# Tap-off power box for overhead busway

**Who needs it, and why**
- Data hall staff add and move server racks often. They need a box that hangs under the overhead busway and feeds one rack through a drop cord, while the busway stays live.

**Targets**
- 415 V three-phase with neutral, 20 A. Overload and short-circuit protection that staff can switch and reset at the box; 15 kA.
- One person fits and removes it, switched off, without tools. Releasing it takes 20 N at most. It can't come loose by itself or go in the wrong way round.
- Earth connects first and parts last. Neutral connects no later than any phase.
- Once fitted, a 12 mm finger reaches nothing live. Insulation withstands 2,000 V a.c.
- The cord takes a 140 N pull, straight or sideways, without lasting damage.
- At most 3.5 kg without cord.
- At most 340 mm along the busway, with any release moved; 140 mm across it; 330 mm below it, down to the cord.
- Surface at most 55 °C in 40 °C indoor air, without fans.
- 20,000 a year. Factory cost at most €130, with cord.

**What it must fit**
- Busway underside: flat, bare, earthed metal, 110 mm wide. A 47 mm slot runs along its middle, between lips 4 mm thick.
- Above the lips: free space up to 12 mm above the underside, 45 mm to each side of the middle.
- Four sprung busbar channels, one on each side at 54 mm (L2, L3) and at 109 mm (L1, neutral) above the underside. Each grips a flat contact 3 mm thick, whose tip lies 40 to 43 mm from the middle.
- Elsewhere the busway's fittings come up to the slot's edges. Height inside: 145 mm.
- A polarity rib on one side, 80 mm up, reaches the slot's edge. The other side is free there.
- Cord: five cores, 19 mm across, 3.6 m long.

---

**What the brief comes down to**

The contacts must pass a 47 mm slot and then reach 41.5 mm to each side. The worst load is the cord pulled sideways, about 300 mm below the busway. I size for 156 N, a tenth above the brief.

**1. Getting four contacts through a narrow slot: a quarter turn**

Sliding contacts would each have to move out at least 18 mm (41.5 − 23.5), on four slides with flexible leads. Instead, four fixed blades go in lying along the slot, and the whole box turns 90 degrees. Only the box moves, and the blades enter their channels edge first.

The head is 40 x 37 mm with 7 mm bevels. Its corners turn at a radius of 22.9 mm, inside the slot's 23.5; square corners would need 27.2.

**2. Hanging the box: metal hooks, not the plastic head**

A sideways pull tips the box about the end caps' edges. The far hook then takes 156 N × 297 mm / 55 mm = 840 N; with the weight and the earth springs, about 900 N. Plastic hooks would creep under the standing load and carry no earth current.

So a die-cast A380 guide plate carries two hooks, 42 mm wide and 4.1 mm thick. Its 46.5 mm collar centres the box in the slot, and two seats end the push. Ramps on the hooks draw the box up in the first 30 degrees. Two corners of the collar are round, to let it turn; two are square, and stop it at home.

**3. Earth first, neutral early, no wrong way round**

- A phosphor bronze ground plate has two sprung leaves. They stand 1.8 mm above the seats, so they touch before the turn starts. They lie at 45 degrees to the busway, so they stay on the lips through the whole turn.
- The blades for neutral and L1 sit 10 mm ahead of the others in the turn. They make first and part last.
- A fin on the lower head half meets the polarity rib after about 8 degrees if the box is reversed. No blade leaves the slot's width before 20.

**4. Locking without a tool: a latch far from the head**

A bolted tab needs a spanner. A sprung latch on the left cap puts a steel nose 11 mm into the slot. The head sits 70 mm off the case's middle, so the nose is 220 mm from the turning axis: a 10 N m twist loads it with 45 N. With a central head it would be 67 N. The price is a box that hangs off balance; the caps' edges, level with the seats, steady it on the busway.

**5. Arranging the box within 140 mm**

A standard three-pole rail breaker is cheaper than a special one, and easily replaced. With its handle facing down and its terminals facing across the busway, it would need 85 mm, about 30 mm of wire room at each end and two walls: 151 mm. So the handle faces sideways, and the terminals face up and down. That leaves 90 mm above the breaker for the head's leads and almost 100 mm below for the cord's cores. The cord grip sits within 4 mm of the head's axis, so a straight pull hardly tilts the box.

**6. The case: two extrusions and two castings**

Cast half shells would need large dies. Two aluminium profiles, sawn to 251.2 mm, need only extrusion dies; the cost aim decides for them. Folded steel as stiff as 2.8 mm of aluminium would be 2.8 × (70/210)^(1/3) = 1.9 mm thick. On 0.2 m² of wall that adds 0.2 × (14.9 − 7.6) = 1.5 kg, and the box would reach 4.6 kg.

Walls are 2.8 mm. The busway face is 5 mm: I estimate 120 MPa beside the guide screws under the sideways pull, and at 2.8 mm that would grow to 120 × (5/2.8)² = 383 MPa, far above the yield of 6063-T6. The cover is sunk 15 mm round the breaker, so its handle stays inside the outline.

**7. Keeping four poles apart in the head**

Each blade runs on as a flat copper link. A moulded centre post carries two links on each side of a 3 mm web, with a fence between them. The smallest gap between poles on one side is 4.5 mm. A link's weakest section, at its peg hole, is (9.5 − 3.3) × 3.04 = 18.8 mm², or 1.1 A/mm². The 6 mm² leads carry 3.3 A/mm².

**Making it, at 20,000 a year**

- Shell and cover: extruded 6063-T6, sawn, milled and drilled, powder coated with bare earth points.
- Caps: die-cast A380, drilled, tapped, powder coated. They have 1 to 2 degrees of draft, and lugs that stand on the plate.
- Guide plate: die-cast with a slide under each hook, tapped, nickel plated to conduct and not gall.
- Head halves and centre post: moulded PBT-GF30 V0, mostly with 1 degree of draft.
- Blades: copper, from progressive dies, bevelled and silver plated.
- Ground plate: stamped phosphor bronze, tinned.
- Latch: stamped and folded C45, spring tempered, zinc plated. Its pin is cold-headed, its spring wound from stainless wire.
- Rail: folded galvanised steel, 35 x 7.5 mm. Barrier behind the cover: die-cut PC film.
- Bought: breaker, neutral terminal, end stops, 3/4 NPT mesh grip, cord, screws, earth hardware, labels.

**Putting it together**

1. Weld the leads to the links. Lay blades and post between the head halves, screw them together, then screw on the guide plate.
2. Fit spring, latch, pin and clip to the left cap.
3. Load the rail; fit the barrier and earth screw to the cover.
4. Fit the ground plate and its earth screw to the shell, then the head, then the grip.
5. Push on the caps and drive eight screws. Screw in the rail, with toothed washers that bond the caps.
6. Connect earth, neutral and phases, then the cover's earth lead. Close the cover with four screws, test and label.

**Check against the brief**

- 20 A, 415 V, 15 kA: the breaker's rating meets the voltage and the 15 kA. 20 A isn't shown: such breakers are mostly rated at 30 °C, and the case alone reaches about 46. Before release, the maker's derating must leave 20 A at the temperature inside, or another breaker must go in; the complete box is to be tested.
- No tools, 20 N release: met. The spring gives 145 N mm at full press; 13 mm below the pin that is 11 N, as long as the box isn't twisted so that its nose rubs on the lip.
- Locked, and one way round only: met by the latch, hooks and fin.
- Earth first: met, by the leaves. Neutral no later than a phase: met for L2 and L3, open for L1. Their blades are alike, and the collar's 0.25 mm of play can let L1 touch first; neutral's blade must get a leading edge further forward.
- Finger: met; the gap round the breaker is 0.8 mm a side, and the one under the busway 2.9 mm.
- 2,000 V: to be tested.
- 140 N pull: to be tested. At 156 N sideways I estimate 130 MPa at the hook's root, against about 160 at yield, and a 5 mm swing at the grip. This is the tightest margin.
- Mass: met, 3.1 kg.
- Along the busway: met, 291 mm, or 304 with the latch pressed. Across: met, 122.5 mm. Below: met, 298 mm.
- Inside the busway: met. The hooks reach 8.4 mm up (12 allowed) and 37 mm out in the turn (45), the head 132 mm up (145); the blades sit at 54 and 109 mm. The grip takes 17 to 20 mm cord.
- Surface: 9 W of estimated loss / (0.27 m² × 6 W/m²K) = 6 K, so about 46 °C; to be tested.
- Cost: not costed. The extrusions, the standard breaker and the standard grip serve it.

**Weak spots I accept**

- Only friction holds the box along the busway: about (104 + 134) N × 0.4 = 95 N against a push at its top.
- The shell's profile needs a press that takes a 300 mm circle.
- Changing the breaker means taking the box down, undoing the cover's four screws and loosening six terminals.

design.py (build123d, millimetres) builds the pieces and their assembly, and ends with product, the parts list, where each made piece names the folder of its shop programs. Its other words: bodies: what moves as one, the first standing still; joins: how the copies of a body hold; joints: a tree, each at 0 in the pose drawn; holds_by: the pair that keeps a setting, or hand, or load; stops: copies that meet at the end of a range; springs: their two ends; cables: drawn only; order: each copy with the way it comes from, and how far; show: about six seconds of the product at work; stands: false if it is held, hung or bolted down; mounted: what a wall, door or bench holds; carries: the load of its use; yearly: how many are made in a year; spec: the ratings, loads, sizes and flows of such a product; tools: tool points with their payload. Part 1 of 2:

FILE: design.py
"""Busway tap-off unit, 415 V, 20 A, three poles, with a drop cord.

It lies on its breaker side: x runs along the busway, y from the cord face to the busway face.
"""
from math import asin, atan2, copysign, cos, degrees, hypot, pi, radians, sin, tan

from build123d import *


# Case
LENGTH, HEIGHT, DEPTH = 258, 283, 119.5  # along x, y and z
WALL = 2.8
FACE_T, REBATE_Z = 5, 26  # the busway face carries the head, and is thicker inward down to a rebate for the cover's tongue
SEAM_Z, SEAM_GAP = 23, 0.3
KNEE_Z, KNEE_R, SHOULDER_Y, SHOULDER_R, REAR_R = 104.5, 6, 13.5, 29, 12
DISH_Y, DISH_DEEP = 145, 14
DISH_RIM, DISH_FLOOR, DISH_RIM_R, DISH_FLOOR_R = 65, 33, 40, 90  # half widths and blends
COVER_R = 15
WELL_RIM, WELL_FLOOR, WELL_DEEP, WELL_R = 75, 48, 15, 25  # guards the breaker's handle
TONGUE_Z, TONGUE_PLAY = (19.5, 24.7), 1  # the play takes up the extrusion's tolerance on width
SCREW_X, SCREW_Z, COVER_SCREW_Y = 118.5, (30.5, 98.5), (30, HEIGHT - 30)
SCREW_D, SCREW_HEAD, SCREW_L, SCREW_HOLE, SINK_D = 4, 8, 12, 4.5, 8.6
LABEL, LABEL_Y, SERIAL, SERIAL_Y, LABEL_T = (130, 82), 173, (57, 12), 122, 0.15

# End caps
CAP_T, CAP_EDGE, CAP_PLAY, CAST_DRAFT, CAST_R = 3, 1.5, 0.4, 2, 0.5
CAP_PROUD, CAP_LEAD = 2.6, 1  # the caps' edges slide under the busway's face, and steady the case on it
CAP_X = LENGTH / 2 - CAP_T  # the plate's inner face
SHELL_L = 2 * (CAP_X - CAP_PLAY)
LIP_W, LIP_T, LIP_GAP, LIP_Z, LIP_R = 9.5, 2.2, 0.8, (109.5, 114), 6
LEDGE = [(76, 0, 0), (108, 6, 40), (178, 6.5, 60), (218, 0, 0)]  # finger ledge along the dish: y, reach, blend
RIM_H, RIM_T, RIM_Y, RIM_GAP = 4, 2.5, 28, 1.5  # lip and rim leave room for the extrusion's tolerance on contour
LUG_W, LUG_T, LUG_H, LUG_R, LUG_LEAD, LUG_DRAFT = 10, 6.5, 13.5, 1.5, 1, 1  # the shell's faces spring onto the lugs

# No standard fixes the busway. Its bare face has a slot between two lips; inside, a key rib reaches the slot's edge on the +z side
SLOT_W, SLOT_LIP = 47, 4
HEAD_X, HEAD_Z = 70, 76  # the axis of the quarter turn, in which the +z side moves toward -x

# Ground plate, in a frame along its leaves
GROUND_T, GROUND_R, GROUND_TURN, GROUND_W, GROUND_H, GROUND_ARM = 1, 2, 45, 58, 44, 24
EARTH_OFF, EARTH_L, STUD_D, STUD_HOLE = 40, 20, 5, 5.5
LEAF_W, LEAF_END, LEAF_ROOT, LEAF_L, LEAF_TIP, LEAF_ANGLE, LEAF_RELIEF = 24, 10.5, 24, 25, 3.5, 6, 2
DIMPLE_D, DIMPLE_H, DIMPLE_PITCH = 2, 0.8, 5.5

# Guide plate, in a frame on its underside
GUIDE_H, COLLAR_R = 10, SLOT_W / 2 - 0.25
SEAT_REACH, SEAT_W, SEAT_H = 33, 14, CAP_PROUD - GROUND_T
HOOK_W, HOOK_REACH, HOOK_Y, HOOK_RAMP = 42, 32, SEAT_H + SLOT_LIP + 0.3, (12, 3)
MOUNT_Z, MOUNT_CORE, DOWEL_X, DOWEL_D, DOWEL_L, DOWEL_HOLE = 18, 3.8, 28, 3.8, 3.5, 4
POCKET_AT, POCKET_D, POCKET_DEEP = (17, 16.5), 7, 6.2

# Contact head, in a frame on its shoulder
HEAD_Y = HEIGHT + GROUND_T + GUIDE_H
HEAD_W, HEAD_H, HEAD_L, HEAD_CHAMFER, HEAD_WALL, DRAFT = 40, 37, 116, 7, 2.5, 1
NECK_W, NECK_H, NECK_L, NECK_WALL, NECK_PLAY = 36, 18, 18, 2, 0.4
KEY_Y, KEY_T, KEY_REACH = 72, 3, 34
BASE_SCREW, BASE_PILOT, BASE_HOLE, BASE_DEEP, BASE_BOSS = (8, 14.5), 2.9, 4, 13.5, 7.5
TIP_SCREW, TIP_PILOT, TIP_HOLE, TIP_BORE = (10, 111), 2.4, 3.2, 6.2
RIB_X, RIB_T, RIB_Y, PLAY, FUNNEL = 7, 1.8, 30, 0.15, 0.8
WEB_T, WEB_END, FENCE_X, FENCE_H, FENCE_END, POST_D, POST_OUT = 3, 105.5, 2.5, 5, 60, 8, 8
BLADE_W, BLADE_T, BLADE_R, BLADE_X, BLADE_REACH = 9.5, 3.04, 3.2, 5, 41.5
BLADE_Y = {"long": 101, "short": 46}
BLADE_SIDE = {"long": -1, "short": 1}  # the long blades lead in the turn
TIP_BEVEL, TIP_ANGLE, EDGE_BEVEL, EDGE_ANGLE, EDGE_FROM = 7, 8, 1, 30, 20
LINK_X, LINK_END, JOG, PEG_Y, PEG_D = 9, 10, (8, 15), 26, 3
WELD_L = 10  # each lead is welded ultrasonically onto its link's tail, and keeps its insulation up to there

# Latch, in a frame on its pin; its nose stands 11 deep in the busway's slot, and clears it by 2.5 when pressed
PIN_X, PIN_Y, PIN_OFF = -135.5, 272, 6.5
PIN_HOLE, PIN_D, PIN_HEAD, CLIP_GROOVE = 5, 4.9, (8, 1.5), (4, 0.75)  # for a DIN 6799 clip
EAR_Z, EAR_T, EAR_R = (-19, -9, 9, 19), 4, 5
LATCH_W, LATCH_T, LATCH_R, LATCH_BACK, LATCH_OUT, LATCH_IN = 46, 1.5, 2.3, 7.5, -17.5, -7.5
PIN_L, PIN_CHAMFER, GROOVE_AT, LATCH_HOLE = LATCH_W + 3.5, 0.5, LATCH_W + 0.6, 5.1
NOSE_Y, NOSE_W, NOSE_KNEE, LATCH_SWING = 24.5, 2.5, 18, 38
HEEL_Y, TOE, RAMP_Y, RAMP_Z = 2, (-7, -10), (12.5, 29, 26), 6
PAD_X, PAD_W, PAD_R, RELIEF_W, RELIEF_X, RELIEF_Z = -8, 18, 3, 2, -13, 18
WIRE_D, COIL_R, COILS, COIL_PITCH, LEG_L, PRELOAD = 1.2, 3.4, 7, 1.4, 18, 40

# Rail EN 60715 TH35-7.5, and what sits on it to DIN 43880
RAIL_W, RAIL_H, RAIL_BASE, RAIL_T, RAIL_R, RAIL_L, RAIL_Z, RAIL_HOLE = 35, 7.5, 27, 1, 0.8, 250, 77, 5
POLE, POLES, BREAKER_L, BREAKER_H, NOSE_L, NOSE_H, FOOT_H = 18, 3, 85, 44, 45, 64, 5.5
MOUTH_H, HANDLE_R, HANDLE_L, HANDLE_SUNK, HANDLE_SWING = 22, 7, 15, 4, 70
BLOCK_W, NEUTRAL, END_STOP = 8, (56, 40), (46, 30)
NEUTRAL_X = (POLES * POLE + BLOCK_W) / 2
WINDOW, WINDOW_R = (POLES * POLE + 1.6, NOSE_L + 1.6), 2.5
BARRIER, BARRIER_R, BARRIER_T = (110, 80), 4, 0.5
BOND_X, NUT_H, RING_T, RING_L, BARREL_D, WASHER_T = 85, 5, 1, 13.7, 5.6, 0.5
FERRULE, TERMINAL_D, TERMINAL_L, TERMINAL_HEAD, TERMINAL_IN = (4, 12), 3.5, 10, 6, 8
TERMINAL_H = MOUTH_H + FERRULE[0] / 2 + TERMINAL_L

# Cord grip, 3/4 NPT
GRIP_X, GRIP_Z, GRIP_D, GRIP_L, GRIP_BORE, GRIP_DEEP = 69, 73, 38, 11, 30, 8
THREAD_D, THREAD_L, THREAD_PITCH, GRIP_HOLE, GASKET_T, LOCKNUT_H = 26.7, 16, 1.814, 27.5, 0.8, 4  # the gasket is squeezed from 1
CORD_D, CORD_LEAN, SEAL_D, MESH_L, MESH_WIRES, MESH_CROSSINGS, MESH_D = 19, 2.5, 26, 145, 6, 25, 1
HANK_AT = (212, -155)
HANK = [(135, 3), (130, 2), (130, 2), (130, 2), (112, 2), (110, 1.4), (110, 1), (110, 1), (115, 1), (130, 1), (130, 1), (130, 1),
        (135, 1), (150, 1), (150, 1), (150, 1), (155, 1)]  # the coiled cord: radius and layer at each quarter turn

UP = (Align.CENTER, Align.CENTER, Align.MIN)
DOWN = (Align.CENTER, Align.CENTER, Align.MAX)
FLIP = Rot(0, 180, 0)

# Paths and outlines are lists of corners: two coordinates and a radius.
SHELL_PATH = [(0, SEAM_Z, 0), (0, KNEE_Z, KNEE_R), (SHOULDER_Y, DEPTH, SHOULDER_R),
              (DISH_Y - DISH_RIM, DEPTH, DISH_RIM_R), (DISH_Y - DISH_FLOOR, DEPTH - DISH_DEEP, DISH_FLOOR_R),
              (DISH_Y + DISH_FLOOR, DEPTH - DISH_DEEP, DISH_FLOOR_R), (DISH_Y + DISH_RIM, DEPTH, DISH_RIM_R),
              (HEIGHT, DEPTH, REAR_R), (HEIGHT, SEAM_Z, 0)]
COVER_PATH = [(HEIGHT, SEAM_Z - SEAM_GAP, 0), (HEIGHT, 0, COVER_R), (DISH_Y + WELL_RIM, 0, WELL_R),
              (DISH_Y + WELL_FLOOR, WELL_DEEP, WELL_R), (DISH_Y - WELL_FLOOR, WELL_DEEP, WELL_R),
              (DISH_Y - WELL_RIM, 0, WELL_R), (0, 0, COVER_R), (0, SEAM_Z - SEAM_GAP, 0)]


def beside(path, off, closed=False):
    """The path that runs parallel on the left, which is the outside of the case."""
    out, n = [], len(path)
    ways = [atan2(b[1] - a[1], b[0] - a[0]) for a, b in zip(path, path[1:] + path[:1])]
    for i, (u, v, r) in enumerate(path):
        before = ways[i - 1] if closed or i else ways[0]
        after = ways[i] if closed or i < n - 1 else before
        turn = round((after - before + pi) % (2 * pi) - pi, 12)
        way, far = before + turn / 2, off / cos(turn / 2)
        out.append((u - far * sin(way), v + far * cos(way), r and turn and r - off * copysign(1, turn)))
    return out


def band(path, left, right):
    return beside(path, left) + beside(path, right)[::-1]


def mirrored(half):
    """An outline that is symmetric about its second axis."""
    return half + [(-u, v, r) for u, v, r in half[::-1]]


def rounded(corners):
    """For each corner of a closed outline: where its arc starts and ends, and its radius, negative if it turns right."""
    out = []
    for a, (u, v, r), b in zip(corners[-1:] + corners, corners, corners[1:] + corners[:1]):
        before, after = atan2(v - a[1], u - a[0]), atan2(b[1] - v, b[0] - u)
        turn = (after - before + pi) % (2 * pi) - pi
        cut = r * tan(abs(turn) / 2)
        out.append(((u - cut * cos(before), v - cut * sin(before)), (u + cut * cos(after), v + cut * sin(after)), copysign(r, turn)))
    return out


def outline(corners):
    arcs = rounded(corners)
    with BuildSketch() as sketch:
        with BuildLine():
            for (_, last, _), (start, end, r) in zip(arcs[-1:] + arcs, arcs):
                Line(last, start)
                if r:
                    RadiusArc(start, end, -r)
        make_face()
    return sketch.sketch


def slope(depth, angle):
    return depth * tan(radians(angle))


def shell_section():
    *inside, (_, top, bend), edge = beside(SHELL_PATH, -WALL)
    inside += [(HEIGHT - FACE_T, top, bend), (HEIGHT - FACE_T, REBATE_Z, 0), (HEIGHT - WALL, REBATE_Z, 0), edge]
    return [(y, z, r or 0.5) for y, z, r in SHELL_PATH + inside[::-1]]


def cover_section():
    (root, top), edge, step = TONGUE_Z, SEAM_Z - SEAM_GAP, WALL + TONGUE_PLAY
    tongue = [(WALL, root - WALL, 1), (step + WALL, root + TONGUE_PLAY, 1), (step + WALL, top, 0.5),
              (step, top, 1.2), (step, edge, 0), (0, edge, 0.5)]
    return (COVER_PATH[1:-1] + tongue[::-1] + beside(COVER_PATH, -WALL)[-2:0:-1]
            + [(HEIGHT - y, z, r) for y, z, r in tongue])


FACE_SCREWS = [(side * SCREW_X, z) for side in (-1, 1) for z in SCREW_Z]
COVER_SCREWS = [(side * SCREW_X, y) for side in (-1, 1) for y in COVER_SCREW_Y]
BASE_SCREWS = [(u * BASE_SCREW[0], w * BASE_SCREW[1]) for u in (-1, 1) for w in (-1, 1)]
CASE_SCREWS = ([Location((x, 0, z), (90, 0, 0)) for x, z in FACE_SCREWS]
               + [Location((x, HEIGHT, z), (-90, 0, 0)) for x, z in FACE_SCREWS]
               + [Location((x, y, 0), (180, 0, 0)) for x, y in COVER_SCREWS])
MOUNTS, DOWELS = [(0, w * MOUNT_Z) for w in (-1, 1)], [(u * DOWEL_X, 0) for u in (-1, 1)]
EARTH_AT = (-EARTH_OFF * sin(radians(GROUND_TURN)), -EARTH_OFF * cos(radians(GROUND_TURN)))
NECK_WINDOW, NECK_WINDOW_R = (NECK_W + 2 * NECK_PLAY, NECK_H + 2 * NECK_PLAY), 2.5


def make_shell():
    with BuildPart() as shell:
        with BuildSketch(Plane.YZ):
            add(outline(shell_section()))
        extrude(amount=SHELL_L / 2, both=True)
        with Locations(*CASE_SCREWS[:8]):
            CounterSinkHole(SCREW_HOLE / 2, SINK_D / 2, FACE_T, counter_sink_angle=90)
        with BuildSketch(Plane.XZ):
            with Locations((GRIP_X, GRIP_Z)):
                Circle(GRIP_HOLE / 2)
        extrude(amount=-WALL, mode=Mode.SUBTRACT)
        with BuildSketch(Plane.XZ.offset(-HEIGHT)):  # seat of the head
            with Locations((HEAD_X, HEAD_Z)):
                RectangleRounded(*NECK_WINDOW, NECK_WINDOW_R)
                with Locations(*DOWELS):
                    Circle(DOWEL_HOLE / 2)
                with Locations(*MOUNTS, EARTH_AT):
                    Circle(STUD_HOLE / 2)
        extrude(amount=FACE_T, mode=Mode.SUBTRACT)
    return shell.part


def make_cover():
    with BuildPart() as cover:
        with BuildSketch(Plane.YZ):
            add(outline(cover_section()))
        extrude(amount=SHELL_L / 2, both=True)
        with Locations(*CASE_SCREWS[8:]):
            CounterSinkHole(SCREW_HOLE / 2, SINK_D / 2, 2 * WALL, counter_sink_angle=90)
        with BuildSketch():  # breaker window and bonding screw
            with Locations((0, DISH_Y)):
                RectangleRounded(*WINDOW, WINDOW_R)
            with Locations((BOND_X, DISH_Y)):
                Circle(STUD_HOLE / 2)
        extrude(amount=SEAM_Z, mode=Mode.SUBTRACT)
    return cover.part


# Where each screw enters a cap's lug, and the way in which it points: (y, z), (y, z)
LUGS = ([((y, z), (way, 0)) for y, way in ((WALL, 1), (HEIGHT - FACE_T, -1)) for z in SCREW_Z]
        + [((y, WALL), (0, 1)) for y in COVER_SCREW_Y] + [((DISH_Y, RAIL_Z + RAIL_H), (0, 1))])


def make_right_cap(drilled=True):
    """The plate's inner face lies on x = 0, and the case on its -x side."""
    top, rear = beside(SHELL_PATH, LIP_GAP + LIP_T), HEIGHT + CAP_PROUD
    knee = KNEE_Z + (LIP_GAP + LIP_T) / sin(atan2(SHOULDER_Y, DEPTH - KNEE_Z))
    edge = [(0, 0, COVER_R), (0, knee, KNEE_R), *top[2:-2], (rear, *top[-2][1:]), (rear, 0, COVER_R + CAP_PROUD)]
    parting, out = CAP_T - CAP_EDGE, LIP_W + CAP_T
    with BuildPart() as recess:  # room for shell and cover, under the lip
        for x in (0, -out):
            with BuildSketch(Plane.YZ.offset(x)):
                inside = beside(SHELL_PATH, LIP_GAP + slope(-x, CAST_DRAFT))
                add(outline([(inside[0][0], -out, 0), *inside[1:-1], (inside[-1][0], -out, 0)]))
        loft(ruled=True)
        fillet(recess.edges().group_by(Axis.X)[-1], CAST_R)
        for y, z in zip((0, HEIGHT), LIP_Z):  # the lip's rounded ends
            with BuildSketch(Plane.XZ.offset(-y)):
                add(outline([(0, -out, 0), (0, z, 0), (-LIP_W, z + slope(LIP_W, CAST_DRAFT), LIP_R),
                             (-LIP_W, DEPTH + out, 0), (-out, DEPTH + out, 0), (-out, -out, 0)]))
            extrude(amount=2 * out, both=True)
    with BuildPart() as ledge:
        reach = max(h for _, h, _ in LEDGE)
        for x in (0, reach):
            with BuildSketch(Plane.YZ.offset(parting + x)):
                lean = slope(x, CAST_DRAFT)
                add(outline(band(top[2:-1], -lean - PLAY, lean - CAP_T - PLAY)))
        loft(ruled=True)
        with BuildSketch(Plane.XY):
            add(outline([(parting + h, y, r) for y, h, r in LEDGE]))
        extrude(amount=2 * DEPTH, mode=Mode.INTERSECT)
    with BuildPart() as cap:
        with BuildSketch(Plane.YZ.offset(parting)):
            add(outline(edge))
        extrude(amount=CAP_EDGE)
        fillet(cap.edges().group_by(Axis.X)[-1], CAP_EDGE - 0.3)
        for x in (parting, -LIP_W):
            with BuildSketch(Plane.YZ.offset(x)):
                add(outline(beside(edge, -slope(parting - x, CAST_DRAFT), closed=True)))
        loft(ruled=True)
        add(recess.part, mode=Mode.SUBTRACT)
        with BuildSketch():  # lead-in of the edge that meets the busway
            Polygon((-CAP_LEAD, rear - 2 * CAP_LEAD), (CAP_LEAD, rear), (-CAP_LEAD, rear), align=None)
        extrude(amount=LIP_Z[1], mode=Mode.SUBTRACT)
        add(ledge.part)
        for x in (0, RIM_H):  # a rim backs up the shell under the lip
            lean = slope(x, CAST_DRAFT)
            with BuildSketch(Plane.YZ.offset(-x)):
                path = [(RIM_Y + lean, DEPTH, 0), *SHELL_PATH[3:-2], (HEIGHT - RIM_Y - lean, DEPTH, 0)]
                add(outline(band(path, -WALL - RIM_GAP - lean, -WALL - RIM_GAP - RIM_T + lean)))
        loft(ruled=True)
        for (y, z), (dy, dz) in LUGS:
            with BuildSketch(Plane((0, y, z), x_dir=(0, dy, dz), z_dir=(-1, 0, 0))):
                with Locations((LUG_T / 2, 0)):
                    RectangleRounded(LUG_T, LUG_W, LUG_R)
            extrude(amount=LUG_H, taper=LUG_DRAFT)
        chamfer(cap.edges().group_by(Axis.X)[0], LUG_LEAD)
        inside = cap.faces().filter_by(Plane.YZ).filter_by_position(Axis.X, -0.1, 0.1).sort_by(SortBy.AREA)[-1]
        fillet(inside.inner_wires().edges(), CAST_R)
        if drilled:
            with Locations(*[Plane((SCREW_X - CAP_X, y, z), z_dir=(0, *way)) for (y, z), way in LUGS]):
                Cylinder(SCREW_D / 2, LUG_T, align=UP, mode=Mode.SUBTRACT)
    return cap.part


def make_left_cap(drilled=True):
    with BuildPart() as cap:
        add(make_right_cap(drilled).mirror(Plane.YZ))
        for z in EAR_Z:  # ears for the latch pin
            with BuildSketch(Plane.YZ.offset(-CAP_T)):
                with Locations((PIN_Y, HEAD_Z + z)):
                    RectangleRounded(2 * EAR_R - 1, EAR_T, 1)
            extrude(amount=-PIN_OFF - EAR_R, taper=LUG_DRAFT)
        if drilled:
            with Locations((PIN_X + CAP_X, PIN_Y, HEAD_Z)):
                Cylinder(PIN_HOLE / 2, LATCH_W, mode=Mode.SUBTRACT)
    return cap.part


def guide_outside():
    """The guide plate before it is cored; it is the same when turned half round."""
    edge, (run, rise) = HOOK_W / 2, HOOK_RAMP
    with BuildPart() as collar:  # its round corners let it turn one way in the slot; its square ones meet the lips' edges at home
        with BuildSketch(Plane.XZ):
            x = COLLAR_R - slope(COLLAR_R, DRAFT)
            add(outline([(COLLAR_R, 0, 0), (x, COLLAR_R, 1), (-x, COLLAR_R, COLLAR_R), (-COLLAR_R, 0, 0)]))
        extrude(amount=-GUIDE_H)
        for z in (-1, HOOK_REACH):  # lead-in to the slot
            with BuildSketch(Plane.XY.offset(z)):
                x = edge - slope(z, DRAFT)
                add(outline(mirrored([(x + 2 * GUIDE_H, -GUIDE_H, 0), (x - GUIDE_H, 2 * GUIDE_H, 0)])))
        loft(ruled=True, mode=Mode.INTERSECT)
    with BuildPart() as hook:  # its ramp rides up on the lip in the first 30 degrees and draws the unit up against the ground leaves
        for z in (0, HOOK_REACH):
            with BuildSketch(Plane.XY.offset(z)):
                x, y = edge - slope(z, DRAFT), HOOK_Y + slope(z - SLOT_W / 2, DRAFT)
                Polygon((-x, y + rise), (run - x, y), (x, y), (x, GUIDE_H), (-x, GUIDE_H), align=None)
        loft(ruled=True)
        with BuildSketch(Plane.XZ):
            add(outline([(-edge, 0, 0), (edge, 0, 0), (edge, HOOK_REACH, 3), (run - edge, HOOK_REACH, 3), (-edge, HOOK_REACH - run, 3)]))
        extrude(amount=-GUIDE_H, mode=Mode.INTERSECT)
    with BuildPart() as guide:
        add(collar.part)
        add(hook.part)
        fillet(guide.edges(Select.NEW).filter_by(lambda e: e.length > GUIDE_H / 2 and e.center().Y < HOOK_Y + rise), CAST_R)
        for z in (0, SEAT_W / 2):  # two seats, level with the caps' edges, end the push into the slot
            with BuildSketch(Plane.XY.offset(z)):
                Rectangle(2 * (SEAT_REACH - slope(z, DRAFT)), SEAT_H - slope(z, DRAFT), align=(Align.CENTER, Align.MIN))
        loft(ruled=True)
        add(FLIP * guide.part)
        with BuildSketch(Plane.XZ):
            with Locations(*DOWELS):
                Circle(DOWEL_D / 2)
        extrude(amount=DOWEL_L, taper=DRAFT)
    return guide.part


def make_guide_plate(drilled=True):
    """It carries the unit on the busway's lips, metal on metal, and earths it there; the head stands on it"""
    with BuildPart() as guide:
        add(guide_outside())
        with BuildSketch(Plane.XZ.offset(-GUIDE_H)):
            RectangleRounded(NECK_W + NECK_PLAY, NECK_H + NECK_PLAY, NECK_WINDOW_R)
            with Locations(*BASE_SCREWS):
                Circle(BASE_HOLE / 2)
        extrude(amount=GUIDE_H, taper=-CAST_DRAFT, mode=Mode.SUBTRACT)
        with BuildSketch(Plane.XZ.offset(-POCKET_DEEP)):  # room for the base screws' heads, and coring
            with Locations(*BASE_SCREWS, *[(u * POCKET_AT[0], u * POCKET_AT[1]) for u in (-1, 1)]):
                Circle(POCKET_D / 2)
        extrude(amount=POCKET_DEEP, taper=-CAST_DRAFT, mode=Mode.SUBTRACT)
        with BuildSketch(Plane.XZ):
            with Locations(*MOUNTS):
                Circle((STUD_D if drilled else MOUNT_CORE) / 2)
        extrude(amount=-GUIDE_H, taper=0 if drilled else CAST_DRAFT, mode=Mode.SUBTRACT)
    return guide.part

def head_outside(keyed):
    """A head half before it is hollowed: it lies above z = 0, along y from the shoulder."""
    high, side = HEAD_H / 2, HEAD_W / 2 - slope(HEAD_H / 2 - HEAD_CHAMFER, DRAFT)
    with BuildPart() as body:
        with BuildSketch(Plane.XZ):
            add(outline(mirrored([(HEAD_W / 2, 0, 0), (side, high - HEAD_CHAMFER, 1), (side - HEAD_CHAMFER, high, 1)])))
        extrude(amount=-HEAD_L)
        split(bisect_by=Plane((0, HEAD_L, 0), z_dir=(0, -1, -slope(1, DRAFT))))
        for y in (0, NECK_L):
            with BuildSketch(Plane.XZ.offset(y)):
                u, w = NECK_W / 2 - slope(y, DRAFT), NECK_H / 2 - slope(y, DRAFT)
                add(outline(mirrored([(u, 0, 0), (u - slope(w, DRAFT), w, NECK_WINDOW_R)])))
        loft(ruled=True)
        if keyed:  # in a reversed unit the key's corner meets the rib after 8 degrees; no blade reaches the slot's edge before 20
            root = high - HEAD_CHAMFER - 1
            with BuildSketch(Plane.XY.offset(root)):
                with Locations((0, KEY_Y)):
                    Rectangle(2 * side - 1, KEY_T)
            extrude(amount=KEY_REACH - root, taper=DRAFT / 2)
            fillet(body.edges().group_by(Axis.Z)[-1].filter_by(Axis.Y), 1)
            with BuildSketch(Plane.XY.offset(HEAD_WALL)):
                with Locations(*[(u * TIP_SCREW[0], TIP_SCREW[1]) for u in (-1, 1)]):
                    Circle(TIP_BORE / 2)
            extrude(amount=high, taper=-DRAFT / 2, mode=Mode.SUBTRACT)
    return body.part


def make_head_half(keyed):
    roof, side = HEAD_H / 2 - HEAD_WALL, HEAD_W / 2 - HEAD_WALL
    ease = HEAD_CHAMFER - HEAD_WALL * (2 - 2 ** 0.5)
    with BuildPart() as room:
        with BuildSketch():
            with Locations((0, HEAD_L / 2)):
                Rectangle(2 * side, HEAD_L - 2 * HEAD_WALL)
        extrude(amount=roof, taper=DRAFT)
        chamfer(room.edges().group_by(Axis.Z)[-1].filter_by(Axis.Y), ease)
        with BuildSketch():
            Rectangle(NECK_W - 2 * NECK_WALL, 2 * NECK_L + 2)
        extrude(amount=NECK_H / 2 - NECK_WALL, taper=DRAFT)
        with BuildSketch(Plane.XY.offset(BASE_SCREW[1] - BASE_BOSS / 2)):  # bosses of the base screws
            with Locations(*[(u * BASE_SCREW[0], BASE_DEEP / 2 + 1) for u in (-1, 1)]):
                Rectangle(BASE_BOSS - 0.5, BASE_DEEP + 2)
        extrude(amount=roof, taper=-DRAFT, mode=Mode.SUBTRACT)
        with BuildSketch():  # bosses of the tip screws
            boss = TIP_BORE + 3.6 if keyed else TIP_BORE + 0.4
            with Locations(*[(u * TIP_SCREW[0], TIP_SCREW[1] + boss / 2) for u in (-1, 1)]):
                SlotCenterToCenter(boss, boss, rotation=90)
        extrude(amount=roof, taper=-DRAFT / 2, mode=Mode.SUBTRACT)
        for kind, y in BLADE_Y.items():  # a rib that holds each link down, and its blade's slot with a funnel
            end = y - BLADE_T / 2 - BLADE_R
            with BuildSketch(Plane.XY.offset(WEB_T / 2 + BLADE_T + PLAY)):
                with Locations((BLADE_SIDE[kind] * RIB_X, (RIB_Y + end) / 2)):
                    Rectangle(RIB_T, end - RIB_Y)
            extrude(amount=roof, taper=-DRAFT / 2, mode=Mode.SUBTRACT)
            with BuildSketch(Plane.XY.offset(roof)):
                with Locations((BLADE_SIDE[kind] * BLADE_X, y)):
                    slot = Rectangle(BLADE_W + 2 * PLAY, BLADE_T + 2 * PLAY)
            extrude(amount=HEAD_WALL)
            with BuildSketch(Plane.XY.offset(roof)):
                offset(slot, FUNNEL, kind=Kind.INTERSECTION, mode=Mode.ADD)
            extrude(amount=FUNNEL, taper=45)
    with BuildPart() as half:
        add(head_outside(keyed))
        add(room.part, mode=Mode.SUBTRACT)
        with Locations(Location((0, HEAD_L, 0), (90, 0, 0))):
            Cylinder(POST_D / 2 + PLAY, 2 * HEAD_WALL + 2, mode=Mode.SUBTRACT)
        with Locations(*[Location((u * BASE_SCREW[0], 0, BASE_SCREW[1]), (-90, 0, 0)) for u in (-1, 1)]):
            Cone(BASE_PILOT / 2, BASE_PILOT / 2 - slope(BASE_DEEP, DRAFT / 2), BASE_DEEP, align=UP, mode=Mode.SUBTRACT)
        with Locations(*[(u * TIP_SCREW[0], TIP_SCREW[1]) for u in (-1, 1)]):
            if keyed:
                Cylinder(TIP_HOLE / 2, HEAD_WALL, align=UP, mode=Mode.SUBTRACT)
            else:
                Cone(TIP_PILOT / 2 + 0.05, TIP_PILOT / 2 - 0.1, roof - 1, align=UP, mode=Mode.SUBTRACT)
    return half.part


def make_upper_head_half():
    return make_head_half(keyed=False)


def make_lower_head_half():
    return make_head_half(keyed=True)


def make_centre_post():
    """Each link lies on a peg, in its own channel between a fence and a rim; the rims also line up the head's halves.

    The tip is the head's pivot
    """
    wide, start, end = HEAD_W / 2 - HEAD_WALL - PLAY, HEAD_WALL + PLAY, HEAD_L + POST_OUT
    with BuildPart() as post:
        with BuildSketch():
            add(outline(mirrored([(wide, start, 0), (wide, WEB_END, 0)])))
        extrude(amount=WEB_T / 2, both=True)
        for side in (Plane.XY.offset(WEB_T / 2), Plane(FLIP).offset(WEB_T / 2)):
            with BuildSketch(side):
                for x, last in ((-FENCE_X, FENCE_END), (wide - RIB_T / 2, WEB_END), (RIB_T / 2 - wide, WEB_END)):
                    with Locations((x, (start + last) / 2)):
                        Rectangle(RIB_T, last - start)
            extrude(amount=FENCE_H, taper=DRAFT)
            with BuildSketch(side):
                with Locations((-LINK_X, PEG_Y), (LINK_X, PEG_Y)):
                    Circle(PEG_D / 2)
            extrude(amount=BLADE_T, taper=3 * DRAFT)
        with Locations(Location((0, WEB_END - 1, 0), (-90, 0, 0))):
            Cone(POST_D / 2 - 1, POST_D / 2, 1, align=UP)
        with Locations(Location((0, WEB_END, 0), (-90, 0, 0))):
            Cylinder(POST_D / 2, end - WEB_END, align=UP)
        chamfer(post.edges().group_by(Axis.Y)[-1], 1)
        for w in (-1, 1):  # coring
            with BuildSketch(Plane.XY.offset(w * WEB_T / 3)):
                with Locations((0, (WEB_END + end) / 2)):
                    SlotOverall(end - WEB_END - 4, WEB_T, rotation=90)
            extrude(amount=w * POST_D / 2, taper=-DRAFT, mode=Mode.SUBTRACT)
    return post.part


def link_outline(kind, start):
    """A blade's link from the blade's end (at start) to its tail."""
    jog, half, tail = BLADE_SIDE[kind] * (LINK_X - BLADE_X), BLADE_W / 2, BLADE_Y[kind] - LINK_END
    side = lambda u: [(u, start, 0), (u, JOG[0], 3), (u + jog, JOG[1], 3), (u + jog, tail, 0)]
    return side(half) + side(-half)[::-1]


def make_blade(kind):
    """The blade lies about z = 0 and points along y, away from the head's axis; its link rises along z."""
    middle, half, top = (WEB_T + BLADE_T) / 2, BLADE_W / 2, BLADE_T / 2
    path = [(BLADE_REACH, 0, 0), (middle, 0, BLADE_R + top), (middle, BLADE_Y[kind] - LINK_END, 0)]
    with BuildPart() as blade:
        with BuildSketch(Plane.YZ):
            add(outline(band(path, top, -top)))
        extrude(amount=BLADE_W, both=True)
        with BuildSketch(Plane.XZ):
            add(outline(link_outline(kind, -top)))
            with Locations((BLADE_SIDE[kind] * (LINK_X - BLADE_X), BLADE_Y[kind] - PEG_Y)):
                Circle(PEG_D / 2 + PLAY, mode=Mode.SUBTRACT)
        extrude(amount=-BLADE_REACH, mode=Mode.INTERSECT)
        for w in (-1, 1):
            with BuildSketch(Plane.YZ):
                Polygon((BLADE_REACH - TIP_BEVEL, w * top), (BLADE_REACH, w * top),
                        (BLADE_REACH, w * (top - slope(TIP_BEVEL, TIP_ANGLE))), align=None)
            extrude(amount=half, both=True, mode=Mode.SUBTRACT)
            with BuildSketch(Plane.XZ.offset(-(EDGE_FROM + BLADE_REACH) / 2)):
                for u in (-1, 1):
                    add(outline([(u * (half - EDGE_BEVEL), w * top, 0), (u * half, w * top, 0),
                                 (u * half, w * (top - slope(EDGE_BEVEL, EDGE_ANGLE)), 0)]))
            extrude(amount=(BLADE_REACH - EDGE_FROM) / 2, both=True, mode=Mode.SUBTRACT)
    return blade.part


def make_long_blade():
    return make_blade("long")


def make_short_blade():
    return make_blade("short")


def ground_outline(tip):
    """The ground plate with its leaves cut off at x = tip, and its arm for the earth screw."""
    w, h, arm, leaf = GROUND_W / 2, GROUND_H / 2, GROUND_ARM / 2, LEAF_W / 2
    back, far = LEAF_ROOT - LEAF_RELIEF, leaf + LEAF_RELIEF
    quarter = [(tip, LEAF_END / 2, 2), (LEAF_ROOT + 1, leaf, 3), (back, leaf, 0.9), (back, far, 0.9), (w, far, 1), (w, h, 3)]
    return mirrored([(arm, -EARTH_OFF + arm / 2, 4), *[(u, -v, r) for u, v, r in quarter[::-1]], *quarter,
                     (arm, EARTH_OFF - arm / 2, 4), (arm, EARTH_OFF + arm / 2 + 2, 4)])


def make_ground_plate():
    """Its two leaves are drawn free: their dimples meet the lips before the turn, and wipe through the oxide in it.

    The collar clamps their roots. With the unit hanging on its hooks, each is pressed down 1.5 mm, with 52 N
    """
    mid, long = GROUND_T / 2, LEAF_L + LEAF_TIP
    leaf = Location((LEAF_ROOT, 0, mid), (0, -LEAF_ANGLE, 0))
    tip = (leaf * Pos(long, 0, 0)).position
    with BuildPart() as plate:
        with BuildSketch():
            add(outline(ground_outline(tip.X)))
            Rectangle(2 * tip.X, LEAF_W, mode=Mode.SUBTRACT)
        extrude(amount=GROUND_T)
        with BuildSketch(Plane.XZ):
            add(outline(band(mirrored([(tip.X, tip.Z, 0), (LEAF_ROOT, mid, GROUND_R + mid)]), mid, -mid)))
        extrude(amount=LEAF_W / 2, both=True)
        with BuildSketch():
            add(outline(ground_outline(tip.X)))
            with Locations(Rot(0, 0, -GROUND_TURN)):
                RectangleRounded(*NECK_WINDOW, NECK_WINDOW_R, mode=Mode.SUBTRACT)
                with Locations(*DOWELS):
                    Circle(DOWEL_HOLE / 2, mode=Mode.SUBTRACT)
                with Locations(*MOUNTS):
                    Circle(STUD_HOLE / 2, mode=Mode.SUBTRACT)
            with Locations((0, EARTH_OFF)):
                Circle(STUD_HOLE / 2, mode=Mode.SUBTRACT)
        extrude(amount=LEAF_L, mode=Mode.INTERSECT)
        for z, mode in ((mid, Mode.ADD), (-mid, Mode.SUBTRACT)):
            with Locations(*[Rot(0, 0, turn) * leaf * Pos(LEAF_L, v * DIMPLE_PITCH / 2, z) for turn in (0, 180) for v in (-1, 1)]):
                Cone(DIMPLE_D / 2 + DIMPLE_H, DIMPLE_D / 2, DIMPLE_H, align=UP, mode=mode)
    return plate.part


def swung(y):
    """The point of the latch that meets the cap at y when the latch is fully pressed."""
    at = Vector(PIN_OFF, y).rotate(Axis.Z, -LATCH_SWING)
    return at.X, at.Y, 1


# The latch's back, and the flanges folded from it
LATCH_BEND = LATCH_R + LATCH_T
BACK_EDGE = LATCH_W / 2 - LATCH_BEND
PAD_END = (PAD_X * cos(radians(LATCH_SWING)) - PIN_OFF) / sin(radians(LATCH_SWING)) + PLAY
CHEEK = [(LATCH_IN, -EAR_R, 4), swung(TOE[1]), swung(TOE[0]), (PIN_OFF, HEEL_Y, 1)]  # the heel rests on the cap, the toe ends the swing
PAD = [(-PAD_W / 2, PAD_END, PAD_R), (PAD_W / 2, PAD_END, PAD_R)]
PAD_RELIEF = [(PIN_OFF, PAD_W / 2 + RELIEF_W, 1), (RELIEF_X, PAD_W / 2 + RELIEF_W, 0.8), (RELIEF_X, PAD_W / 2, 0.8)]
NOSE = [(LATCH_OUT, NOSE_Y, 1), (LATCH_OUT + NOSE_W, NOSE_Y, 1.5), (LATCH_IN - RELIEF_W, NOSE_KNEE, 3)]
RAMP = [(-RELIEF_Z, RAMP_Y[0], 1), (RAMP_Z - 3.5, RAMP_Y[1], 3), (RAMP_Z, RAMP_Y[2], 1)]  # sloped both ways, so only the nose catches


def flange(corners, way):
    """A flange of the latch with its bend; it stands up (way 1) or down (-1) from the back, its outer face on z = 0."""
    root = LATCH_BACK + (way < 0) * LATCH_T
    with BuildPart() as part:
        with BuildSketch(Plane.YZ):
            add(outline(band([(root, -LATCH_BEND - 0.1, 0), (root, 0, LATCH_BEND), (root + way * LATCH_W, 0, 0)], 0, -way * LATCH_T)))
        extrude(amount=LATCH_W, both=True)
        with BuildSketch():
            add(outline([(corners[0][0], root, 0), *corners, (corners[-1][0], root, 0)]))
        extrude(amount=LATCH_W, both=True, mode=Mode.INTERSECT)
    return part.part


def make_latch():
    """In the turn the busway's edge rides up the ramp; then the nose springs into the slot and stops the box from turning back.

    The guide plate's collar stops it from turning on.
    """
    half = [(LATCH_IN, RELIEF_Z, 0.8), (LATCH_IN, BACK_EDGE, 0), (PIN_OFF, BACK_EDGE, 0), *PAD_RELIEF, (PAD_X - LATCH_BEND, PAD_W / 2, 0)]
    outer = [(LATCH_OUT, -RELIEF_Z, 0), (LATCH_OUT, BACK_EDGE, 0), (NOSE[-1][0], BACK_EDGE, 0), (NOSE[-1][0], RELIEF_Z, 0.8)]
    with BuildPart() as latch:
        with BuildSketch(Plane.XZ.offset(-LATCH_BACK)):
            add(outline(outer + half + [(x, -z, r) for x, z, r in half[::-1]]))
        extrude(amount=-LATCH_T)
        add(Pos(0, 0, LATCH_W / 2) * flange(NOSE, 1))
        add(Location((LATCH_OUT - LATCH_BEND, 0, 0), (0, -90, 0)) * flange(RAMP, 1))
        add(Location((PAD_X, 0, 0), (0, 90, 0)) * flange(PAD, -1))  # for the thumb
        cheek = Pos(0, 0, LATCH_W / 2) * flange(CHEEK, -1)
        add([cheek, cheek.mirror(Plane.XY)])
        Cylinder(LATCH_HOLE / 2, LATCH_W, mode=Mode.SUBTRACT)
    return latch.part


def leg_angle(reach):
    """How far a leg of the spring splays to bear on a face that lies so far from the pin."""
    return degrees(asin((reach - WIRE_D / 2) / hypot(LEG_L, COIL_R)) - atan2(COIL_R, LEG_L))


WINDING = 360 * COILS + 180 - leg_angle(PIN_OFF) - leg_angle(-PAD_X)
COIL_L = COIL_PITCH * WINDING / 360


def make_latch_spring():
    """One leg bears on the cap, the other on the thumb pad; pressing the pad winds it tighter"""
    with BuildPart() as spring:
        with BuildLine() as path:
            coil = Helix(COIL_PITCH, COIL_L, COIL_R, center=(0, 0, -COIL_L / 2))
            leg = Line(coil @ 0 - (0, LEG_L, 0), coil @ 0)
            Line(coil @ 1, coil @ 1 + Vector(0, LEG_L, 0).rotate(Axis.Z, WINDING))
        with BuildSketch(Plane(leg @ 0, z_dir=leg % 0)):
            Circle(WIRE_D / 2)
        sweep(path=path.wire(), is_frenet=True, transition=Transition.TRANSFORMED)
    return spring.part


def make_latch_pin():
    with BuildPart() as pin:
        Cylinder(PIN_HEAD[0] / 2, PIN_HEAD[1], align=UP)
        Cylinder(PIN_D / 2, PIN_L, align=DOWN)
        chamfer(pin.edges().group_by(Axis.Z)[0] + pin.edges().group_by(Axis.Z)[-1], PIN_CHAMFER)
        with BuildSketch(Plane.XY.offset(-GROOVE_AT)):
            Circle(PIN_D)
            Circle(CLIP_GROOVE[0] / 2, mode=Mode.SUBTRACT)
        extrude(amount=-CLIP_GROOVE[1], mode=Mode.SUBTRACT)
    return pin.part


def make_rail():
    """The flanges' seat lies on z = 0"""
    web, r = RAIL_BASE / 2 - RAIL_T / 2, RAIL_R + RAIL_T / 2
    path = mirrored([(RAIL_W / 2, RAIL_T / 2, 0), (web, RAIL_T / 2, r), (web, RAIL_H - RAIL_T / 2, r)])
    with BuildPart() as rail:
        with BuildSketch(Plane.YZ):
            add(outline(band(path, RAIL_T / 2, -RAIL_T / 2)))
        extrude(amount=RAIL_L / 2, both=True)
        with Locations((-SCREW_X, 0), (SCREW_X, 0), (BOND_X, 0)):
            Hole(RAIL_HOLE / 2)
    return rail.part


def make_barrier():
    """Insulating liner between the breaker's terminals and the cover"""
    with BuildPart() as barrier:
        with BuildSketch():
            RectangleRounded(*BARRIER, BARRIER_R)
            RectangleRounded(*WINDOW, WINDOW_R, mode=Mode.SUBTRACT)
        extrude(amount=BARRIER_T)
    return barrier.part


# Bought parts

def make_label(size, y):
    with BuildPart() as label:
        with BuildSketch(Plane.YZ):
            add(outline(band(SHELL_PATH, LABEL_T, 0)))
        extrude(amount=size[0], both=True)
        with BuildSketch():
            with Locations((0, y)):
                RectangleRounded(*size, 3)
        extrude(amount=2 * DEPTH, mode=Mode.INTERSECT)
    return label.part


def make_screw(d, length, head, high, sunk=False, point=0):
    """A cross-recessed screw; the face that bears, or a countersunk head's top, lies on z = 0."""
    top, tip = (0 if sunk else high), (0.3 if point else d / 2 - 0.4)
    crown = ([(head / 2, 0, 0), (head / 2, -high, 0), (d / 2, (d - head) / 2 - high, 0)] if sunk
             else [(head / 2, high, high / 2), (head / 2, 0, 0), (d / 2, 0, 0)])
    with BuildPart() as screw:
        with BuildSketch(Plane.XZ):
            add(outline([(0, top, 0), *crown, (d / 2, (point or 0.4) - length, 0), (tip, -length, 0), (0, -length, 0)]))
        revolve(axis=Axis.Z)
        with BuildSketch(Plane.XZ, Plane.YZ):
            add(outline(mirrored([(0.55 * d, top, 0), (0.15 * d, top - 0.5 * d, 0)])))
        extrude(amount=0.12 * d, both=True, mode=Mode.SUBTRACT)
    return screw.part


def make_cap_screw(d, length, head, key):
    with BuildPart() as screw:
        Cylinder(head / 2, d, align=UP)
        Cylinder(d / 2, length, align=DOWN)
        with BuildSketch(Plane.XY.offset(d)):
            RegularPolygon(key / 2, 6, major_radius=False)
        extrude(amount=-d / 2, mode=Mode.SUBTRACT)
    return screw.part


def make_stud(length):
    with BuildPart() as stud:
        Cylinder(STUD_D / 2, length, align=UP)
        chamfer(stud.edges().group_by(Axis.Z)[-1], 0.6)
    return stud.part


def make_ring(outer, bore, high, sides=0):
    with BuildPart() as ring:
        with BuildSketch():
            RegularPolygon(outer / 2, sides, major_radius=False) if sides else Circle(outer / 2)
            Circle(bore / 2, mode=Mode.SUBTRACT)
        extrude(amount=high)
    return ring.part


def make_flange_nut():
    with BuildPart() as nut:
        add(make_ring(8, STUD_D, NUT_H, sides=6))
        add(make_ring(11.8, STUD_D, 1))
    return nut.part


def make_clip():
    with BuildPart() as clip:
        add(make_ring(9, CLIP_GROOVE[0], 0.7))
        with BuildSketch():
            Polygon((0, 1.6), (1.5, 1.6), (5, 2.2), (5, -2.2), (1.5, -1.6), (0, -1.6), align=None)
        extrude(amount=1, mode=Mode.SUBTRACT)
    return clip.part


def make_ring_terminal():
    with BuildPart() as terminal:
        with BuildSketch():
            Circle(4.75)
            Rectangle(8.1, 4.8, align=(Align.MIN, Align.CENTER))
            Circle(2.65, mode=Mode.SUBTRACT)
        extrude(amount=RING_T)
        with Locations(Location((7.5, 0, BARREL_D / 2), (0, 90, 0))):
            add(make_ring(BARREL_D, BARREL_D - 2 * RING_T, RING_L - 7.5))
    return terminal.part


def terminals(long, poles):
    return [((k - (poles - 1) / 2) * POLE, end * (long / 2 - TERMINAL_IN)) for k in range(poles) for end in (-1, 1)]


def make_rail_unit(wide, long, high, poles=0):
    """A housing that hooks behind the rail's flanges, with a screw and a wire mouth at each end of a pole."""
    with BuildPart() as unit:
        with BuildSketch(Plane.YZ):
            add(outline(mirrored([(long / 2, -high, 2), (long / 2, FOOT_H, 1), (RAIL_W / 2 - 1.5, FOOT_H, 0),
                                  (RAIL_W / 2 - 1.5, RAIL_T + 0.05, 0), (RAIL_W / 2 + 0.1, RAIL_T + 0.05, 0), (RAIL_W / 2 + 0.1, 0, 0)])))
        extrude(amount=wide / 2, both=True)
        for x, y in terminals(long, poles):
            with Locations(Location((x, copysign(long / 2, y), -MOUTH_H), (90, 0, 0))):
                Cylinder(FERRULE[0] / 2, 2 * FERRULE[1], mode=Mode.SUBTRACT)
            with Locations(Location((x, y, -high), (180, 0, 0))):
                CounterBoreHole(TERMINAL_D / 2, TERMINAL_HEAD / 2 + 0.4, high - TERMINAL_H + 1, high - MOUTH_H)
    return unit.part


def make_breaker():
    with BuildPart() as breaker:
        add(make_rail_unit(POLES * POLE, BREAKER_L, BREAKER_H, POLES))
        with BuildSketch(Plane.XY.offset(-BREAKER_H)):
            RectangleRounded(POLES * POLE, NOSE_L, 1.5)
        extrude(amount=BREAKER_H - NOSE_H)
        with Locations(Location((0, 0, HANDLE_SUNK - NOSE_H), (0, 90, 0))):
            with Locations(*[(0, 0, (k - 1) * POLE) for k in range(POLES)]):
                Cylinder(HANDLE_R + 0.1, POLE / 2 + 0.2, mode=Mode.SUBTRACT)
    return breaker.part


def make_breaker_handle():
    """Three toggles, tied by one bar; they point down from their axis, which is x."""
    with BuildPart() as handle:
        with Locations(*[Location(((k - 1) * POLE, 0, 0), (0, 90, 0)) for k in range(POLES)]):
            Cylinder(HANDLE_R, POLE / 2)
            Box(HANDLE_L, 4, POLE / 2, align=(Align.MIN, Align.CENTER, Align.CENTER))
        with Locations((0, 0, -HANDLE_L)):
            Box(POLES * POLE - 4, 6, 5, align=UP)
    return handle.part


def make_grip_body():
    with BuildPart() as body:
        with BuildSketch(Plane.XZ):
            add(outline([(CORD_D / 2 + 0.75, -THREAD_L, 0), (THREAD_D / 2, -THREAD_L, 0), (THREAD_D / 2, 0, 0), (GRIP_D / 2, 0, 0),
                         (GRIP_D / 2, GRIP_L, 0.8), (GRIP_BORE / 2, GRIP_L, 0.5), (GRIP_BORE / 2, GRIP_L - GRIP_DEEP, 0),
                         (CORD_D / 2 + 0.75, GRIP_L - GRIP_DEEP, 0)]))
        revolve(axis=Axis.Z)
    return body.part

def make_mesh():
    """Each wire leaves the collar with a right-hand lay, weaves along the cord, and returns with a left-hand one."""
    step, rise, first = 180 / MESH_WIRES, MESH_L / MESH_CROSSINGS, 12
    last = MESH_CROSSINGS * step

    def lay(hand, start):
        root = [(GRIP_BORE / 2 - MESH_D / 2 - 0.05, start - hand * step / 2, 0), (GRIP_BORE / 2 - 2 * MESH_D, start - hand * step / 3, first / 2)]
        return root + [(CORD_D / 2 + MESH_D * (1 + 0.58 * hand * (-1) ** k) + 2 / 2 ** k, start + hand * k * step, first + k * rise)
                       for k in range(MESH_CROSSINGS)]

    turns = lay(1, 0) + [(CORD_D / 2 + MESH_D, last, first + MESH_L)] + lay(-1, 2 * last)[::-1]
    with BuildPart() as wire:
        with BuildLine():
            path = Spline(*[(r * cos(radians(a)), r * sin(radians(a)), z) for r, a, z in turns])
        with BuildSketch(Plane(path @ 0, z_dir=path % 0)):
            Circle(MESH_D / 2)
        sweep(path=Wire([path.edge().trim(k / 8, (k + 1) / 8) for k in range(8)]))
    return Compound([place * wire.part.solid() for place in PolarLocations(0, MESH_WIRES)])


HEAD = Location((HEAD_X, HEAD_Y, HEAD_Z))
GUIDE = HEAD * Pos(0, -GUIDE_H, 0)
PIN = Location((PIN_X, PIN_Y, HEAD_Z))
RAIL = Location((0, DISH_Y, RAIL_Z))
GRIP = Location((GRIP_X, -GASKET_T, GRIP_Z), (90, 0, 0))
MESH = GRIP * Location((0, 0, GRIP_L - 4), (0, CORD_LEAN, 0))
GRIP_INSIDE = Location((GRIP_X, WALL, GRIP_Z), (-90, 0, 0))
# Shell and cover each have an earth screw with a nut on bare metal, and the rail a pressed-in stud
SHELL_EARTH = Location((HEAD_X + EARTH_AT[0], HEIGHT - FACE_T, HEAD_Z + EARTH_AT[1]), (90, 0, 0))
COVER_EARTH = Location((BOND_X, DISH_Y, WELL_DEEP + WALL), (0, 0, 90))
RAIL_EARTH = RAIL * Pos(BOND_X, 0, RAIL_H) * FLIP
STACKS = [(SHELL_EARTH * Pos(0, 0, NUT_H), 2), (RAIL_EARTH * Pos(0, 0, RAIL_T), 2), (COVER_EARTH * Pos(0, 0, NUT_H), 1)]  # seat, rings on it
RAIL_SEATS = [RAIL * Pos(u * SCREW_X, 0, RAIL_H - RAIL_T) * FLIP for u in (-1, 1)]
HANDLE_AT = (0, DISH_Y, RAIL_Z - NOSE_H + HANDLE_SUNK)
BLADES = {kind: [HEAD * turn * Location((BLADE_SIDE[kind] * BLADE_X, y, 0), (90, 0, 0)) for turn in (Rot(), FLIP)]
          for kind, y in BLADE_Y.items()}
RINGS = [seat * Location((0, 0, k * RING_T), (0, 0, 180 * k)) for seat, rings in STACKS for k in range(rings)]
MOUTH_Z = RAIL_Z - MOUTH_H
# L1, L2, L3 and N: the lead's colour, the link's place in the head, the terminal's x, and the length of its housing.
# N is on a long blade: it makes with L1, before L2 and L3, and breaks after them.
WAYS = [("brown", (-1, 1), -POLE, BREAKER_L), ("black", (-1, -1), 0, BREAKER_L),
        ("grey", (1, 1), POLE, BREAKER_L), ("blue", (1, -1), NEUTRAL_X, NEUTRAL[0])]
MOUTHS = [Location((x, DISH_Y + end * long / 2, MOUTH_Z), (90 * end, 0, 0)) for end in (1, -1) for _, _, x, long in WAYS]
TERMINALS = [RAIL * Pos(x, end * (long / 2 - TERMINAL_IN), -TERMINAL_H) * FLIP for end in (1, -1) for _, _, x, long in WAYS]
NUTS = [SHELL_EARTH, COVER_EARTH] + [seat * Pos(0, 0, rings * RING_T) for seat, rings in STACKS]

if __name__ == "__main__":
    case_screw, earth_screw = make_screw(SCREW_D, SCREW_L, SCREW_HEAD, 0.3, sunk=True), make_screw(STUD_D, EARTH_L, 9, 1.2)
    ferrule, terminal_screw = make_ring(FERRULE[0], FERRULE[0] - 0.5, FERRULE[1]), make_screw(TERMINAL_D, TERMINAL_L, TERMINAL_HEAD, 2.6)
    base_screw, tip_screw = make_screw(3.5, 16, 6.6, 2.9, point=2.8), make_screw(2.9, 13, 5.5, 2.4, point=2.3)
    rail_screw, nut, ring_terminal = make_screw(SCREW_D, 8, 8, 3.1), make_flange_nut(), make_ring_terminal()
    guide_screw, washer = make_cap_screw(STUD_D, 14, 8.5, 4), make_ring(8, 4.3, WASHER_T)
    long_blade, short_blade, end_stop = make_long_blade(), make_short_blade(), make_rail_unit(BLOCK_W, *END_STOP)
    assembly = Compound(children=[
        Location() * make_shell(),  # Shell-1
        Location() * make_cover(),  # Cover-1
        Pos(CAP_X, 0, 0) * make_right_cap(),  # Right cap-1
        Pos(-CAP_X, 0, 0) * make_left_cap(),  # Left cap-1
        *[place * case_screw for place in CASE_SCREWS],  # Case screw
        Location() * make_label(LABEL, LABEL_Y),  # Rating label-1
        Location() * make_label(SERIAL, SERIAL_Y),  # Serial label-1
        HEAD * make_upper_head_half(),  # Upper head half-1
        HEAD * FLIP * make_lower_head_half(),  # Lower head half-1
        HEAD * make_centre_post(),  # Centre post-1
        *[place * long_blade for place in BLADES["long"]],  # Long blade
        *[place * short_blade for place in BLADES["short"]],  # Short blade
        *[HEAD * FLIP * Pos(u * TIP_SCREW[0], TIP_SCREW[1], HEAD_WALL) * tip_screw for u in (-1, 1)],  # Tip screw
        GUIDE * make_guide_plate(),  # Guide plate-1
        *[GUIDE * Location((u, POCKET_DEEP, w), (90, 0, 0)) * base_screw for u, w in BASE_SCREWS],  # Base screw
        *[Location((HEAD_X + u, HEIGHT - FACE_T, HEAD_Z + w), (90, 0, 0)) * guide_screw for u, w in MOUNTS],  # Guide screw, thread lock
        Location((HEAD_X, HEIGHT, HEAD_Z), (-90, 0, GROUND_TURN)) * make_ground_plate(),  # Ground plate-1
        SHELL_EARTH * Pos(0, 0, -FACE_T - GROUND_T) * FLIP * earth_screw,  # Earth screw-1
        COVER_EARTH * Pos(0, 0, -WALL) * FLIP * earth_screw,  # Earth screw-2
        RAIL_EARTH * make_stud(12),  # Earth stud-1
        *[place * nut for place in NUTS],  # Earth nut
        *[place * ring_terminal for place in RINGS],  # Earth ring terminal
        PIN * make_latch(),  # Latch-1
        PIN * Rot(0, 0, leg_angle(PIN_OFF)) * make_latch_spring(),  # Latch spring-1
        PIN * Pos(0, 0, LATCH_W / 2 + 0.1) * make_latch_pin(),  # Latch pin-1
        PIN * Pos(0, 0, LATCH_W / 2 - GROOVE_AT - 0.62) * make_clip(),  # Pin clip-1
        RAIL * make_rail(),  # Rail-1
        *[seat * washer for seat in RAIL_SEATS],  # Toothed washer
        *[seat * Pos(0, 0, WASHER_T) * rail_screw for seat in RAIL_SEATS],  # Rail screw
        RAIL * make_breaker(),  # Breaker-1
        Location(HANDLE_AT, (-HANDLE_SWING / 2, 0, 0)) * make_breaker_handle(),  # Breaker handle-1
        RAIL * Pos(NEUTRAL_X, 0, 0) * make_rail_unit(BLOCK_W, *NEUTRAL, poles=1),  # Neutral terminal-1
        *[RAIL * Pos(x, 0, 0) * end_stop for x in (-NEUTRAL_X, NEUTRAL_X + BLOCK_W)],  # End stop
        *[place * ferrule for place in MOUTHS],  # Ferrule
        *[place * terminal_screw for place in TERMINALS],  # Terminal screw
        Pos(0, DISH_Y, WELL_DEEP + WALL) * make_barrier(),  # Barrier-1
        GRIP * make_grip_body(),  # Grip body-1
        GRIP * Pos(0, 0, GRIP_L - GRIP_DEEP) * make_ring(SEAL_D, CORD_D, GRIP_DEEP - 3),  # Grip seal-1
        MESH * make_mesh(),  # Grip mesh-1
        GRIP * Pos(0, 0, -GASKET_T) * make_ring(GRIP_D - 1, THREAD_D + 0.1, GASKET_T),  # Grip gasket-1
        GRIP_INSIDE * make_ring(34, THREAD_D, LOCKNUT_H, sides=6),  # Grip locknut-1
        GRIP_INSIDE * Pos(0, 0, LOCKNUT_H + 1) * make_ring(32, THREAD_D, 9),  # Grip bushing-1
    ])


def lead(d, colour, *points):
    return {"d": d, "finish": colour, "through": [["case", list(at), list(way)] for at, way in points]}


def barrel(ring, way):
    """Where a lead leaves (way 1) or enters (-1) a ring terminal."""
    return (ring * Pos(RING_L - 3, 0, BARREL_D / 2)).position, way * ring.x_axis.direction


BACK = (0, -1, 0)
CORE_D, LAY_R, JACKET_END = 4, 3.5, THREAD_L + 14
LAY = [[((GRIP_X - LAY_R * sin(2 * pi * k / 5), y, GRIP_Z + LAY_R * cos(2 * pi * k / 5)), BACK) for y in (JACKET_END + 10, JACKET_END)]
       for k in range(5)]  # where the five cores enter the jacket, earth first
cables = []
